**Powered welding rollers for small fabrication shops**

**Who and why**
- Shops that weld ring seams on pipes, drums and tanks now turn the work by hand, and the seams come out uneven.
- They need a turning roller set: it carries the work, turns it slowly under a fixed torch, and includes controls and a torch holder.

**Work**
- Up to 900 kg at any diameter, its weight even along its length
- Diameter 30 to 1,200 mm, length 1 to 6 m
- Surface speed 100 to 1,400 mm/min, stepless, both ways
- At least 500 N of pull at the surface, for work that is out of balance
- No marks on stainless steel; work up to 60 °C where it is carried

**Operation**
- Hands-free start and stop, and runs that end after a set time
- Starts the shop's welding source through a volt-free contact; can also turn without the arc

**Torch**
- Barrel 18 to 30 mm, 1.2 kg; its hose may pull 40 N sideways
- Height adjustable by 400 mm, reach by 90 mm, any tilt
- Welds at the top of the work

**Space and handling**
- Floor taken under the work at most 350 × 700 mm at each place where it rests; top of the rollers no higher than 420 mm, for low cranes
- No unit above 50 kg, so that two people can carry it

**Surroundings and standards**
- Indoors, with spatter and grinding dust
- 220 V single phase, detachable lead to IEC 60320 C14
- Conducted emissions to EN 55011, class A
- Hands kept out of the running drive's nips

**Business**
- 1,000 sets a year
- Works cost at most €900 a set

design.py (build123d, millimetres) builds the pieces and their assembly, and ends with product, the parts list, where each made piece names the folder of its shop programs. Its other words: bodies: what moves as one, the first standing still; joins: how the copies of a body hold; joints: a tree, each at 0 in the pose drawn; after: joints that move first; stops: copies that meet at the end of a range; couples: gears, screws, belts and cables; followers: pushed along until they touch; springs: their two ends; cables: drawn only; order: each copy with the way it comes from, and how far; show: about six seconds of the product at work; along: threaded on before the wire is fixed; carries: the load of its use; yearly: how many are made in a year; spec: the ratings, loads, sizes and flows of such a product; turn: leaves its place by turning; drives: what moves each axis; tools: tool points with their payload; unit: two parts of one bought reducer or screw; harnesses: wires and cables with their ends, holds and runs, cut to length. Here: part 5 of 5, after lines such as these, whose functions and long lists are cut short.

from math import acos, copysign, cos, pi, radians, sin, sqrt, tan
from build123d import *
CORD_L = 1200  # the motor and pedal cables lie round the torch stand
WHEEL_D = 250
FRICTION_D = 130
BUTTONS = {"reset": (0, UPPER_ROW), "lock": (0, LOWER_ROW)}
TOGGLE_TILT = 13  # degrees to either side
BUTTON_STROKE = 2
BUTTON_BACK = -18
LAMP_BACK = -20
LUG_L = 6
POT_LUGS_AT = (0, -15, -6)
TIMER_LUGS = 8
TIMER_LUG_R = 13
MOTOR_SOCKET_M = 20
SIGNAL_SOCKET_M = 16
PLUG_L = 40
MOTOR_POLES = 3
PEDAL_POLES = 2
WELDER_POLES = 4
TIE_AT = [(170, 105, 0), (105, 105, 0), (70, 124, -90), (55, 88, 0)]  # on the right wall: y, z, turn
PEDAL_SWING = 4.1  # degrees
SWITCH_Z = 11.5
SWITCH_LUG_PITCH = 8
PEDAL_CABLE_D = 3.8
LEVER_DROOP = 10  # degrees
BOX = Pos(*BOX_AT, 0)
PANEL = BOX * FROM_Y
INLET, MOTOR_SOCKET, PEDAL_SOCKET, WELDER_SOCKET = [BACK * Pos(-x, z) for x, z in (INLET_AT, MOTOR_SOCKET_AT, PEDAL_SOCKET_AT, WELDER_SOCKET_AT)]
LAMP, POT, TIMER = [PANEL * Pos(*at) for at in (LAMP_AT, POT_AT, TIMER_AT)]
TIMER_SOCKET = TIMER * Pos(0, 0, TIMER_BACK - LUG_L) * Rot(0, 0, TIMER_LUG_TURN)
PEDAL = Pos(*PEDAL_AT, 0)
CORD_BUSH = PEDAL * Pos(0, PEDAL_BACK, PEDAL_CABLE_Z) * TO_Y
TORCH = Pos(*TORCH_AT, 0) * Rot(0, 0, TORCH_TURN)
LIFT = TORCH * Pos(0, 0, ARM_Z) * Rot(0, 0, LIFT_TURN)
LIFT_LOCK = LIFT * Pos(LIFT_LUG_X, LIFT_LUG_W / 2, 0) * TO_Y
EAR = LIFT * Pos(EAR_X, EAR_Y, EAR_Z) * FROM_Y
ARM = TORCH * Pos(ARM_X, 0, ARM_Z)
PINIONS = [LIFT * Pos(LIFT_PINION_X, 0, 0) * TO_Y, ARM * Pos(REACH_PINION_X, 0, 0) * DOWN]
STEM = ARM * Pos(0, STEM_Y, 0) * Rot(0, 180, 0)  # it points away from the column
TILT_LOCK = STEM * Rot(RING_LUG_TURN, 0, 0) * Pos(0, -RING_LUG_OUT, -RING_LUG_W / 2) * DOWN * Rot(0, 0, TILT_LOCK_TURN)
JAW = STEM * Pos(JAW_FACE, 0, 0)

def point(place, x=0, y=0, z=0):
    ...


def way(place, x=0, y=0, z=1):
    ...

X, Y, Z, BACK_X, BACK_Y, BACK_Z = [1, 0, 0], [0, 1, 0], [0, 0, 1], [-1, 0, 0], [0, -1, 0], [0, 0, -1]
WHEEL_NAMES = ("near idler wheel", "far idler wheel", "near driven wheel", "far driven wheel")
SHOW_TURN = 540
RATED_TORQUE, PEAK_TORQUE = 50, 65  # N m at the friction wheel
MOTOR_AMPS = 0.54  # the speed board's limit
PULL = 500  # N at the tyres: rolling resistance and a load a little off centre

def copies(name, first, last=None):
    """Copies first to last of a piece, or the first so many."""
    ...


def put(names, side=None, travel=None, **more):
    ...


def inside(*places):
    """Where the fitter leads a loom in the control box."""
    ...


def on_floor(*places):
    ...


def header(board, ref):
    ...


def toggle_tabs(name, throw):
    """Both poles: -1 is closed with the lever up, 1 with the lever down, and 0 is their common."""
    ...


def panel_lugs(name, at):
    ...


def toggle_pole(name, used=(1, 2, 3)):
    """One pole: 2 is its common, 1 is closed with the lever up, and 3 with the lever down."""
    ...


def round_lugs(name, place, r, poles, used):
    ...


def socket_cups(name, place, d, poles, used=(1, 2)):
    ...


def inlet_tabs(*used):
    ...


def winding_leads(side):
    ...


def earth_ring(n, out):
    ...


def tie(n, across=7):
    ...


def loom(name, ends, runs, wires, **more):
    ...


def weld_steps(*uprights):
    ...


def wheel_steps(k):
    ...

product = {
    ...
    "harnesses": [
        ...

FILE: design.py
        {
            "name": "Pedal cable",
            "after": "Cord bush-1",
            "ends": {
                "switch": {"on": "Microswitch-1", "by": "solder", "at": point(PEDAL, -1, SWITCH_LUG_PITCH / 2, SWITCH_Z - 4.2),
                           "out": BACK_X, "row": Y, "pitch": SWITCH_LUG_PITCH},
                "jacket": {"by": "strip", "at": point(CORD_BUSH, z=-16), "along": BACK_Y},
                "plug": {"on": "Pedal socket-1", "drawn": "Pedal plug-1", "by": "M12 2", "at": point(PEDAL_SOCKET, z=PLUG_L),
                         "out": Y, "after": "Pedal plug-1"},
            },
            "holds": {"grip": {"by": "Cord bush-1", "at": point(CORD_BUSH), "along": Y}},
            "runs": [
                ["plug", CORD_L, *on_floor((218, 106), (190, 150), (170, 280), (200, 395), (320, 440), (415, 385), (414, 250), (421, 130),
                                           (360, -30)), "grip", 16, "jacket"],
                ["jacket", 42, point(PEDAL, -14, 16, 10), "switch"],
            ],
            "cables": [{"kind": "2x0.25 cable", "d": PEDAL_CABLE_D, "from": "plug", "to": "jacket",
                        "cores": [["PEDAL", "1", "1", "red", 0.1], ["GO", "2", "2", "white", 0.1]]}],
            "wires": [["PEDAL", "jacket.1", "switch.2", "0.25 mm2 red", 0.1], ["GO", "jacket.2", "switch.1", "0.25 mm2 white", 0.1]],
        },
        loom(
            "Power loom",
            ends={
                "inlet": inlet_tabs("L", "N"),
                "power": toggle_tabs("power", -1),
                "output": header("Speed", "J3"),
                "motor": socket_cups("Motor socket-1", MOTOR_SOCKET, MOTOR_SOCKET_M, MOTOR_POLES),
                "board": header("Speed", "J2"),
                "primary": winding_leads(-1),
            },
            holds={"back": tie(1), "front": tie(2), "rise": tie(3)},
            runs=[
                {"via": ["inlet", 108, *inside((20, 155, 104), (46, 138, 105)), "front"], "cover": "sleeve"},
                {"via": ["motor", 138, *inside((2, 220, 50), (14, 200, 74), (36, 192, 96)), "back"], "cover": "sleeve"},
                {"via": ["primary", 142, *inside((-28, 182, 66), (22, 190, 86)), "back"], "cover": "sleeve"},
                {"via": ["back", 67, "front"], "cover": "sleeve"},
                ["front", 45, "rise", 100, *inside((52, 68, 180)), "power"],
                ["rise", 36, "output"],
                ["rise", 80, *inside((48, 72, 174)), "board"],
            ],
            wires=[
                ["L", "inlet.L", "power.1", "0.75 mm2 brown", 2.7],
                ["N", "inlet.N", "power.2", "0.75 mm2 blue", 2.7],
                ["M+", "output.1", "motor.1", "0.75 mm2 red", MOTOR_AMPS],
                ["M-", "output.2", "motor.2", "0.75 mm2 black", MOTOR_AMPS],
                ["L3", "board.1", "primary.1", "AWG22 600 V brown", 0.05],
                ["N1", "board.2", "primary.2", "AWG22 600 V blue", 0.05],
            ],
        ),
        loom(
            "Mains link",
            ends={"power": toggle_tabs("power", 0), "board": header("Speed", "J1")},
            runs=[["power", 58, *inside((34, 64, 212)), "board"]],
            wires=[["L1", "power.1", "board.2", "0.75 mm2 brown", 2.7], ["N1", "power.2", "board.1", "0.75 mm2 blue", 2.7]],
        ),
        loom(
            "Inlet earth",
            ends={"inlet": inlet_tabs("PE"), "stud": earth_ring(1, X)},
            runs=[["inlet", 135, *inside((0, 170, 122), (-2, 200, 134), (-4, 240, 140)), "stud"]],
            wires=[["PE", "inlet.PE", "stud.1", "1 mm2 green-yellow"]],
        ),

        loom(
            "Motor earth",
            ends={"socket": socket_cups("Motor socket-1", MOTOR_SOCKET, MOTOR_SOCKET_M, MOTOR_POLES, [3]), "stud": earth_ring(2, X)},
            runs=[["socket", 80, *inside((-10, 232, 30), (-14, 240, 55)), "stud"]],
            wires=[["PE", "socket.3", "stud.1", "1 mm2 green-yellow"]],
        ),
        loom(
            "Cover earth",
            ends={"case": earth_ring(3, X), "cover": earth_ring(4, Z)},
            runs=[["case", 145, *inside((-10, 232, 202), (-18, 195, 202), (-42, 202, 200)), "cover"]],
            wires=[["PE", "case.1", "cover.1", "1 mm2 green-yellow"]],
        ),
        loom(
            "Speed lead",
            ends={"board": header("Speed", "J4"), "pot": panel_lugs("Potentiometer-1", point(POT * Pos(*POT_LUGS_AT), 0, -4, -0.3))},
            holds={"wall": tie(4, 3.5)},
            runs=[{"via": ["board", 148, *inside((8, 145, 118), (22, 95, 96)), "wall", 85, "pot"], "cover": "sleeve"}],  # it lies on the mains
            wires=[["SLOWEST", "board.1", "pot.1", "AWG22 600 V black"], ["WIPER", "board.2", "pot.2", "AWG22 600 V yellow"],
                   ["ENABLE", "board.3", "pot.3", "AWG22 600 V red"]],
        ),
        loom(
            "Secondary lead",
            ends={"secondary": winding_leads(1), "board": header("Relay", "J1")},
            runs=[{"via": ["secondary", 76, *inside((6, 180, 54), (17, 184, 36)), "board"], "cover": "sleeve"}],
            wires=[["AC1", "secondary.1", "board.1", "AWG20 yellow", 0.55], ["AC2", "secondary.2", "board.2", "AWG20 yellow", 0.55]],
        ),
        loom(
            "Run link",
            ends={"relay": header("Relay", "J5"), "speed": header("Speed", "J5")},
            runs=[{"via": ["relay", 74, "speed"], "cover": "sleeve"}],
            wires=[["TURN", "relay.1", "speed.1", "AWG24 white", 0.04], ["FORWARD_COIL", "relay.2", "speed.2", "AWG24 grey", 0.04],
                   ["REVERSE_COIL", "relay.3", "speed.3", "AWG24 violet", 0.04]],
        ),
        loom(
            "Panel loom",
            ends={
                "board": header("Relay", "J2"),
                **{name: toggle_pole(name) for name in ("mode", "direction")},
                **{name: panel_lugs(body, point(PANEL, *BUTTONS[name], BUTTON_BACK - LUG_L))
                   for name, body in (("reset", "Button body-1"), ("lock", "Break button body-1"))},
                "lamp": panel_lugs("Pilot lamp-1", point(LAMP, z=LAMP_BACK - LUG_L)),
            },
            holds={"lower": {"at": point(BOX, -20, 62, 138), "along": Z}, "upper": {"at": point(BOX, -20, 62, 183), "along": Z}},
            runs=[
                {"via": ["board", 140, *inside((0, 110, 78), (-18, 72, 100)), "lower"], "cover": "spiral"},
                {"via": ["lower", 45, "upper"], "cover": "spiral"},
                {"via": ["lower", 85, *inside((10, 60, 150)), "direction"], "cover": "sleeve"},
                ["lower", 50, "mode"], ["lower", 55, "lock"], ["upper", 55, "reset"], ["upper", 50, "lamp"],
            ],
            wires=[
                ["+24V", "board.1", "mode.2", "AWG24 red", 0.15],
                ["AUTO", "board.2", "mode.1", "AWG24 orange", 0.1],
                ["FOOT", "board.3", "mode.3", "AWG24 pink", 0.1],
                ["+24V", "mode.2", "lock.1", "AWG24 red", 0.05],
                ["+24V", "lock.1", "lamp.1", "AWG24 red", 0.02],
                ["SAFE", "board.4", "lock.2", "AWG24 violet", 0.03],
                ["SAFE", "lock.2", "reset.1", "AWG24 violet", 0.03],
                ["RESET", "board.5", "reset.2", "AWG24 grey", 0.03],
                ["GND", "board.6", "lamp.2", "AWG24 black", 0.02],
                ["+24V", "board.7", "direction.2", "AWG24 red", 0.01],
                ["FORWARD", "board.8", "direction.1", "AWG24 yellow", 0.01],
                ["REVERSE", "board.9", "direction.3", "AWG24 brown", 0.01],
            ],
        ),
        loom(
            "Timer loom",
            ends={
                "board": header("Relay", "J3"),
                "timer": round_lugs("Timer-1", TIMER_SOCKET, TIMER_LUG_R, TIMER_LUGS, (1, 2, 3, 5, 7, 8)),
            },
            runs=[{"via": ["board", 80, *inside((12, 136, 42)), "timer"], "cover": "sleeve"}],
            wires=[
                ["COUNT", "board.1", "timer.1", "AWG24 white"],
                ["GND", "board.2", "timer.2", "AWG24 black", 0.1],
                ["ZERO", "board.3", "timer.3", "AWG24 grey"],
                ["HOLD", "board.4", "timer.5", "AWG24 yellow", 0.1],
                ["+24V", "board.5", "timer.7", "AWG24 red", 0.1],
                ["AUTO", "board.6", "timer.8", "AWG24 orange", 0.1],
            ],
        ),
        loom(
            "Pedal lead",
            ends={"board": header("Relay", "J6"), "pedal": socket_cups("Pedal socket-1", PEDAL_SOCKET, SIGNAL_SOCKET_M, PEDAL_POLES)},
            runs=[{"via": ["board", 70, *inside((22, 220, 46)), "pedal"], "cover": "sleeve"}],
            wires=[["PEDAL", "board.1", "pedal.1", "AWG24 pink", 0.1], ["GO", "board.2", "pedal.2", "AWG24 white", 0.1]],
        ),
        loom(
            "Weld toggle lead",
            ends={"board": header("Relay", "J7"), "toggle": toggle_pole("weld", (1, 2))},
            runs=[{"via": ["board", 50, "toggle"], "cover": "sleeve"}],
            wires=[["TURN", "board.1", "toggle.2", "AWG24 white", 0.03], ["TRIGGER", "board.2", "toggle.1", "AWG24 orange", 0.03]],
        ),
        loom(
            "Welder lead",
            ends={"board": header("Relay", "J4"), "welder": socket_cups("Welder socket-1", WELDER_SOCKET, SIGNAL_SOCKET_M, WELDER_POLES)},
            runs=[{"via": ["board", 110, *inside((14, 212, 24), (-15, 222, 12)), "welder"], "cover": "sleeve"}],
            wires=[["WELD1", "board.1", "welder.1", "AWG22 600 V yellow", 1], ["WELD2", "board.4", "welder.2", "AWG22 600 V yellow", 1]],
        ),
    ],
    "order": [
        put("Drive base-1"),
        put(copies("Square pad", 4), BACK_Z, 20),
        *weld_steps("Guard upright-1", "Nip upright-1"),
        {"group": "idler frame", "steps": [put("Idler base-1"), put(copies("Narrow pad", 4), BACK_Z, 20), *weld_steps("Upright-1", "Upright-2")]},
        put("@idler frame", Z, 300),
        put(copies("Stud", 4), Z, 30),
        put(copies("Stud nut", 4), Z, 90),
        put(copies("Stud nut", 5, 8), Z, 60),
        {"group": "keyed shaft", "steps": [put("Drive shaft-1"), put("Shaft ring-1", BACK_X, 100), put(copies("Key", 2), BACK_Z, 15)]},
        {"group": "gear unit", "steps": [
            put(["Worm box-1", "Worm cap-1", "Worm wheel-1", "Worm-1"]),
            put(["Gearhead-1", "Gearhead shaft-1", "Motor case-1", "Motor end cap-1", "Armature-1", *copies("Brush cap", 2)], Y, 50),
            put(copies("Motor lock washer", 4), Y, 150),
            put(copies("Motor screw", 4), Y, 220),
            put("@keyed shaft", X, 100),
            put("Draw washer-1", BACK_X, 20),
            put("Draw screw-1", BACK_X, 40),  # class 10.9, with threadlocker, to 50 N m
            put("Motor plate-1", BACK_Z, 30),
            put(copies("Foot nut", 2), BACK_X, 50),
            put(copies("Foot nut", 3, 4), X, 50),
            put(copies("Foot bolt", 4), BACK_Z, 40),
        ]},
        put("@gear unit", path=[[0, 0, 42], [-240, 0, 0]]),
        put("Friction wheel-1", X, 150),
        put("End washer-1", X, 100),
        put("End lock washer-1", X, 100),
        put("End screw-1", X, 110),
        *[step for k in range(4) for step in wheel_steps(k)],
        # The middle nuts lift the friction wheel until it touches both tyres, and five flats more (outer holes: nine); then the top nuts lock the plate
        put(copies("Stud washer", 4), Z, 220),
        put(copies("Lock washer", 4), Z, 220),
        put(copies("Stud nut", 9, 12), Z, 220),
        put("Guard-1", BACK_X, 190),
        put(copies("Guard screw", 2), BACK_X, 20),
        put(copies("Guard screw", 3, 4), Z, 20),
        put("Nip guard-1", X, 100),
        put(copies("Guard screw", 5, 8), X, 20),
        {"group": "power stage", "steps": [
            put("Heat sink-1"),
            put(copies("Insulating pad", 2), BACK_Y, 20),
            put(["Power transistor-1", "Freewheel diode-1"], BACK_Y, 20),
            put(copies("Transistor washer", 2), BACK_Y, 20),
            put(copies("Transistor screw", 2), BACK_Y, 20),
        ]},
        {"group": "speed module", "steps": [put("Speed board-1"), put("@power stage", BACK_X, 20), put(copies("Sink screw", 2), X, 20)]},
        {"group": "cover", "steps": [
            put("Cover-1"),
            put("Earth stud-4", BACK_X, 20),
            put("Earth washer-4", X, 20),
            put("Earth nut-4", X, 20),
            put("Handle-1", Z, 20),
            put(copies("Head washer", 2), Z, 40),
            put(copies("Handle screw", 2), Z, 60),
            put(copies("Handle washer", 2), BACK_Z, 20),
            put(copies("Handle nut", 2), BACK_Z, 20),
        ]},
        {"group": "control box", "steps": [
            put("Case-1"),
            put(copies("Clinch nut", 4), X, 10),
            put(copies("Clinch nut", 5, 6), BACK_Z, 10),
            put(copies("Standoff", 8), X, 20),
            put(copies("Transformer stud", 2), BACK_Z, 20),
            put(copies("Earth stud", 3), Y, 20),
            put(copies("Earth washer", 3), BACK_Y, 20),
            put(copies("Tie mount", len(TIE_AT)), BACK_X, 130),
            put(["Mains inlet-1", "Mains filter-1"], Y, 80),
            put(copies("Inlet screw", 2), Y, 20),
            put(copies("Inlet nut", 2), BACK_Y, 40),
            put(["Motor socket-1", "Pedal socket-1", "Welder socket-1"], path=[[0, -30, 0], [-130, 0, 0]]),
            put(["Motor socket washer-1", *copies("Socket washer", 2)], Y, 20),
            put(["Motor socket nut-1", *copies("Socket nut", 2)], Y, 20),
            put(["Button body-1", "Reset button-1"], BACK_Y, 35),
            put(["Break button body-1", "Lock button-1"], BACK_Y, 35),
            put(["Pilot lamp-1", "Pilot lens-1"], BACK_Y, 35),
            put([*copies("Panel nut", 5, 6), "Socket nut-3"], Y, 35),
            *[put([f"Toggle switch-{n}", f"Toggle lever-{n}"], path=[[0, 12, 0], [0, 10, 3], [0, 45, 0], [-130, 0, 0]]) for n in (1, 2, 3)],
            put(copies("Toggle washer", 3), path=[[0, -12, 0], [0, -25, -5]]),
            put(copies("Panel nut", 3), path=[[0, -12, 0], [0, -25, -5]]),
            put(["Toggle switch-4", "Toggle lever-4"], path=[[0, -12, 0], [0, -10, 3], [0, -70, 0], [-130, 0, 0]]),
            put("Toggle washer-4", path=[[0, 12, 0], [0, 25, -5]]),
            put("Panel nut-4", path=[[0, 12, 0], [0, 25, -5]]),
            put(["Potentiometer-1", "Potentiometer shaft-1"], path=[[0, 40, 0], [-130, 0, 0]]),
            put("Potentiometer washer-1", BACK_Y, 30),
            put("Potentiometer nut-1", BACK_Y, 30),
            put(["Speed knob-1", "Knob cap-1"], BACK_Y, 30),
            put("Speed set screw-1", BACK_Z, 15),
            put(["Timer-1", "Timer display-1", "Timer setter-1"], BACK_Y, 110),
            put("Timer clip-1", Y, 100),
            put(["Lid frame-1", "Timer lid-1"], BACK_Y, 30),
            put("@speed module", BACK_X, 130),
            put("Relay board-1", path=[[-10, 0, 0], [0, 0, -2], [-60, 0, 0], [0, 0, 8], [-60, 0, 0]]),
            put(copies("Board screw", 8), BACK_X, 120),
            put("Transformer-1", path=[[0, 0, 20], [-100, 0, 0]]),
            put(copies("Transformer nut", 2), Z, 50),
            put(copies("Earth nut", 3), BACK_Y, 20),
            put("@cover", [-0.707, 0, 0.707], 60),
            put(copies("Cover screw", 4), BACK_X, 20),
            put(copies("Cover screw", 5, 6), Z, 20),
        ]},
        put("@control box", Z, 400),
        {"group": "pedal switch", "steps": [
            put("Switch bracket-1"),
            put(["Microswitch-1", "Microswitch lever-1"], BACK_X, 20),
            put(copies("Switch screw", 2), BACK_X, 20),
            put(copies("Switch washer", 2), X, 20),
            put(copies("Switch nut", 2), X, 20),
        ]},
        {"group": "treadle", "steps": [put("Treadle-1"), put("Spring peg-2", Z, 15), put("Tread-1", Z, 10)]},
        {"group": "pedal", "steps": [
            put("Pedal base-1"),
            put(["Spring peg-1", *copies("Bracket stud", 2)], BACK_Z, 15),
            put(copies("Pedal foot", 4), BACK_Z, 10),
            put("@pedal switch", Z, 30),
            put(copies("Bracket nut", 2), Z, 30),
            put("Cord bush-1", Y, 20),
            put("Pedal spring-1", Z, 30),
            put("@treadle", Z, 30),
            put("Pedal pin-1", X, 80),
            put(copies("Pedal clip", 2), Y, 20),
        ]},
        put("@pedal", Z, 400),
        put(["Motor plug-1", "Pedal plug-1"], Y, 20),
        {"group": "column", "steps": [
            put("Column-1"),
            put("Column rack-1", way(LIFT, -1, 0, 0), 15),
            put(copies("Rack screw", 2), way(LIFT, -1, 0, 0), 15),
        ]},
        {"group": "swivel bolt", "steps": [put("Swivel bolt-1"), put("Swivel lever-1", Z, 30), put("Lever pin-1", way(TORCH, 0, 1, 0), 20)]},
        {"group": "arm", "steps": [
            put("Arm-1"),
            put("Tilt clamp-1", way(ARM, 0, -1, 0), 40),
            put("Arm rack-1", way(ARM, -1, 0, 0), 15),
            put(["Rack screw-3", "Spigot screw-1"], way(ARM, -1, 0, 0), 25),
        ]},
        {"group": "jaw", "steps": [put("Torch jaw-1"), put(copies("Eye bolt", 2), way(JAW, -1, 0, 0), 25), put(copies("Jaw pin", 2), Z, 40)]},
        {"group": "torch holder", "steps": [
            put("Torch stem-1"),
            put("@jaw", way(JAW, 1, 0, 0), 70),
            put(copies("Jaw nut", 2), way(JAW, -1, 0, 0), 90),
        ]},
        {"group": "torch stand", "steps": [
            put("Stand plate-1"),
            put("Column socket-1", Z, 20),
            put(copies("Socket screw", 4), Z, 70),
            put("@column", Z, 60),
            put(copies("Column set screw", 2), way(TORCH, 1, 0, 0), 20),
            put("Column slide-1", Z, 150),
            put("Lift lock nut-1", way(LIFT_LOCK, z=-1), 20),
            put("Lift wing screw-1", way(LIFT_LOCK), 30),
            put("Earth tab-1", way(EAR), 25),
            put("Tab screw-1", way(EAR), 25),
            put("Arm slide-1", BACK_Z, 60),
            put("Swivel washer-1", Z, 20),
            put("@swivel bolt", Z, 50),
            put("@arm", way(ARM, 0, -1, 0), 140),
            *[step for n, place in enumerate(PINIONS, 1) for step in (
                put(f"Pinion-{n}", way(place), 40),
                put(f"Pinion bush-{n}", way(place), 40),
                put(("Lift knob-1", "Reach knob-1")[n - 1], way(place), 30),
                put(f"Knob set screw-{n}", way(place, 0, -1, 0), 15),
            )],
            put(copies("Reach washer", 2), Z, 20),
            put(copies("Reach wing screw", 2), Z, 40),
            put("@torch holder", way(STEM, 1, 0, 0), 50),
            put("Tilt wing screw-1", way(TILT_LOCK), 30),
        ]},
        put("@torch stand", Z, 400),
    ],
    "show": [
        {"move": {"lift lock": 180, "reach lock 1": 180, "reach lock 2": 180, "tilt lock": 180, "lever": 90 + LEVER_DROOP, "power": 2 * TOGGLE_TILT},
         "seconds": 0.6},
        {"move": {"swing lock": 30, "lift knob": 720, "reach knob": 720, "speed": 120, "reset": BUTTON_STROKE}, "seconds": 1.2},
        {"move": {"swing": 25, "tilt": -30, "reset": 0, "weld": 2 * TOGGLE_TILT}, "seconds": 0.7},
        {"move": {"lift lock": 0, "reach lock 1": 0, "reach lock 2": 0, "tilt lock": 0, "swing lock": 0, "pedal": PEDAL_SWING}, "seconds": 0.5},
        {"move": {"turn": SHOW_TURN, **{name: -SHOW_TURN * FRICTION_D / WHEEL_D for name in WHEEL_NAMES[:2]}}, "seconds": 3.5, "steady": True},
    ],
    "spec": {
        "size": [817, 592, 597],  # the set as it stands, without its cables
        "grams": 81600,
        "volts": 220,
        "watts": 600,
        "mates": [
            ["Case-1", "cutout 48", point(TIMER), way(TIMER)],
            ["Drive shaft-1", "keyed shaft 18"],
            ["Friction wheel-1", "keyed hub 20"],
            ["Wheel core-1", "housing seat 6006"],
            ["Worm box-1", "worm box 040"],
        ],
        "loads": [{"joint": "turn", "newton_metres": RATED_TORQUE}],
        "work": [{"drive": "turn", "by": "motor", "out": "near driven wheel", "travel": 360 * FRICTION_D / WHEEL_D,
                  "newtons": PULL * WHEEL_D / 2, "rated": 1000 * RATED_TORQUE}],
    },
}
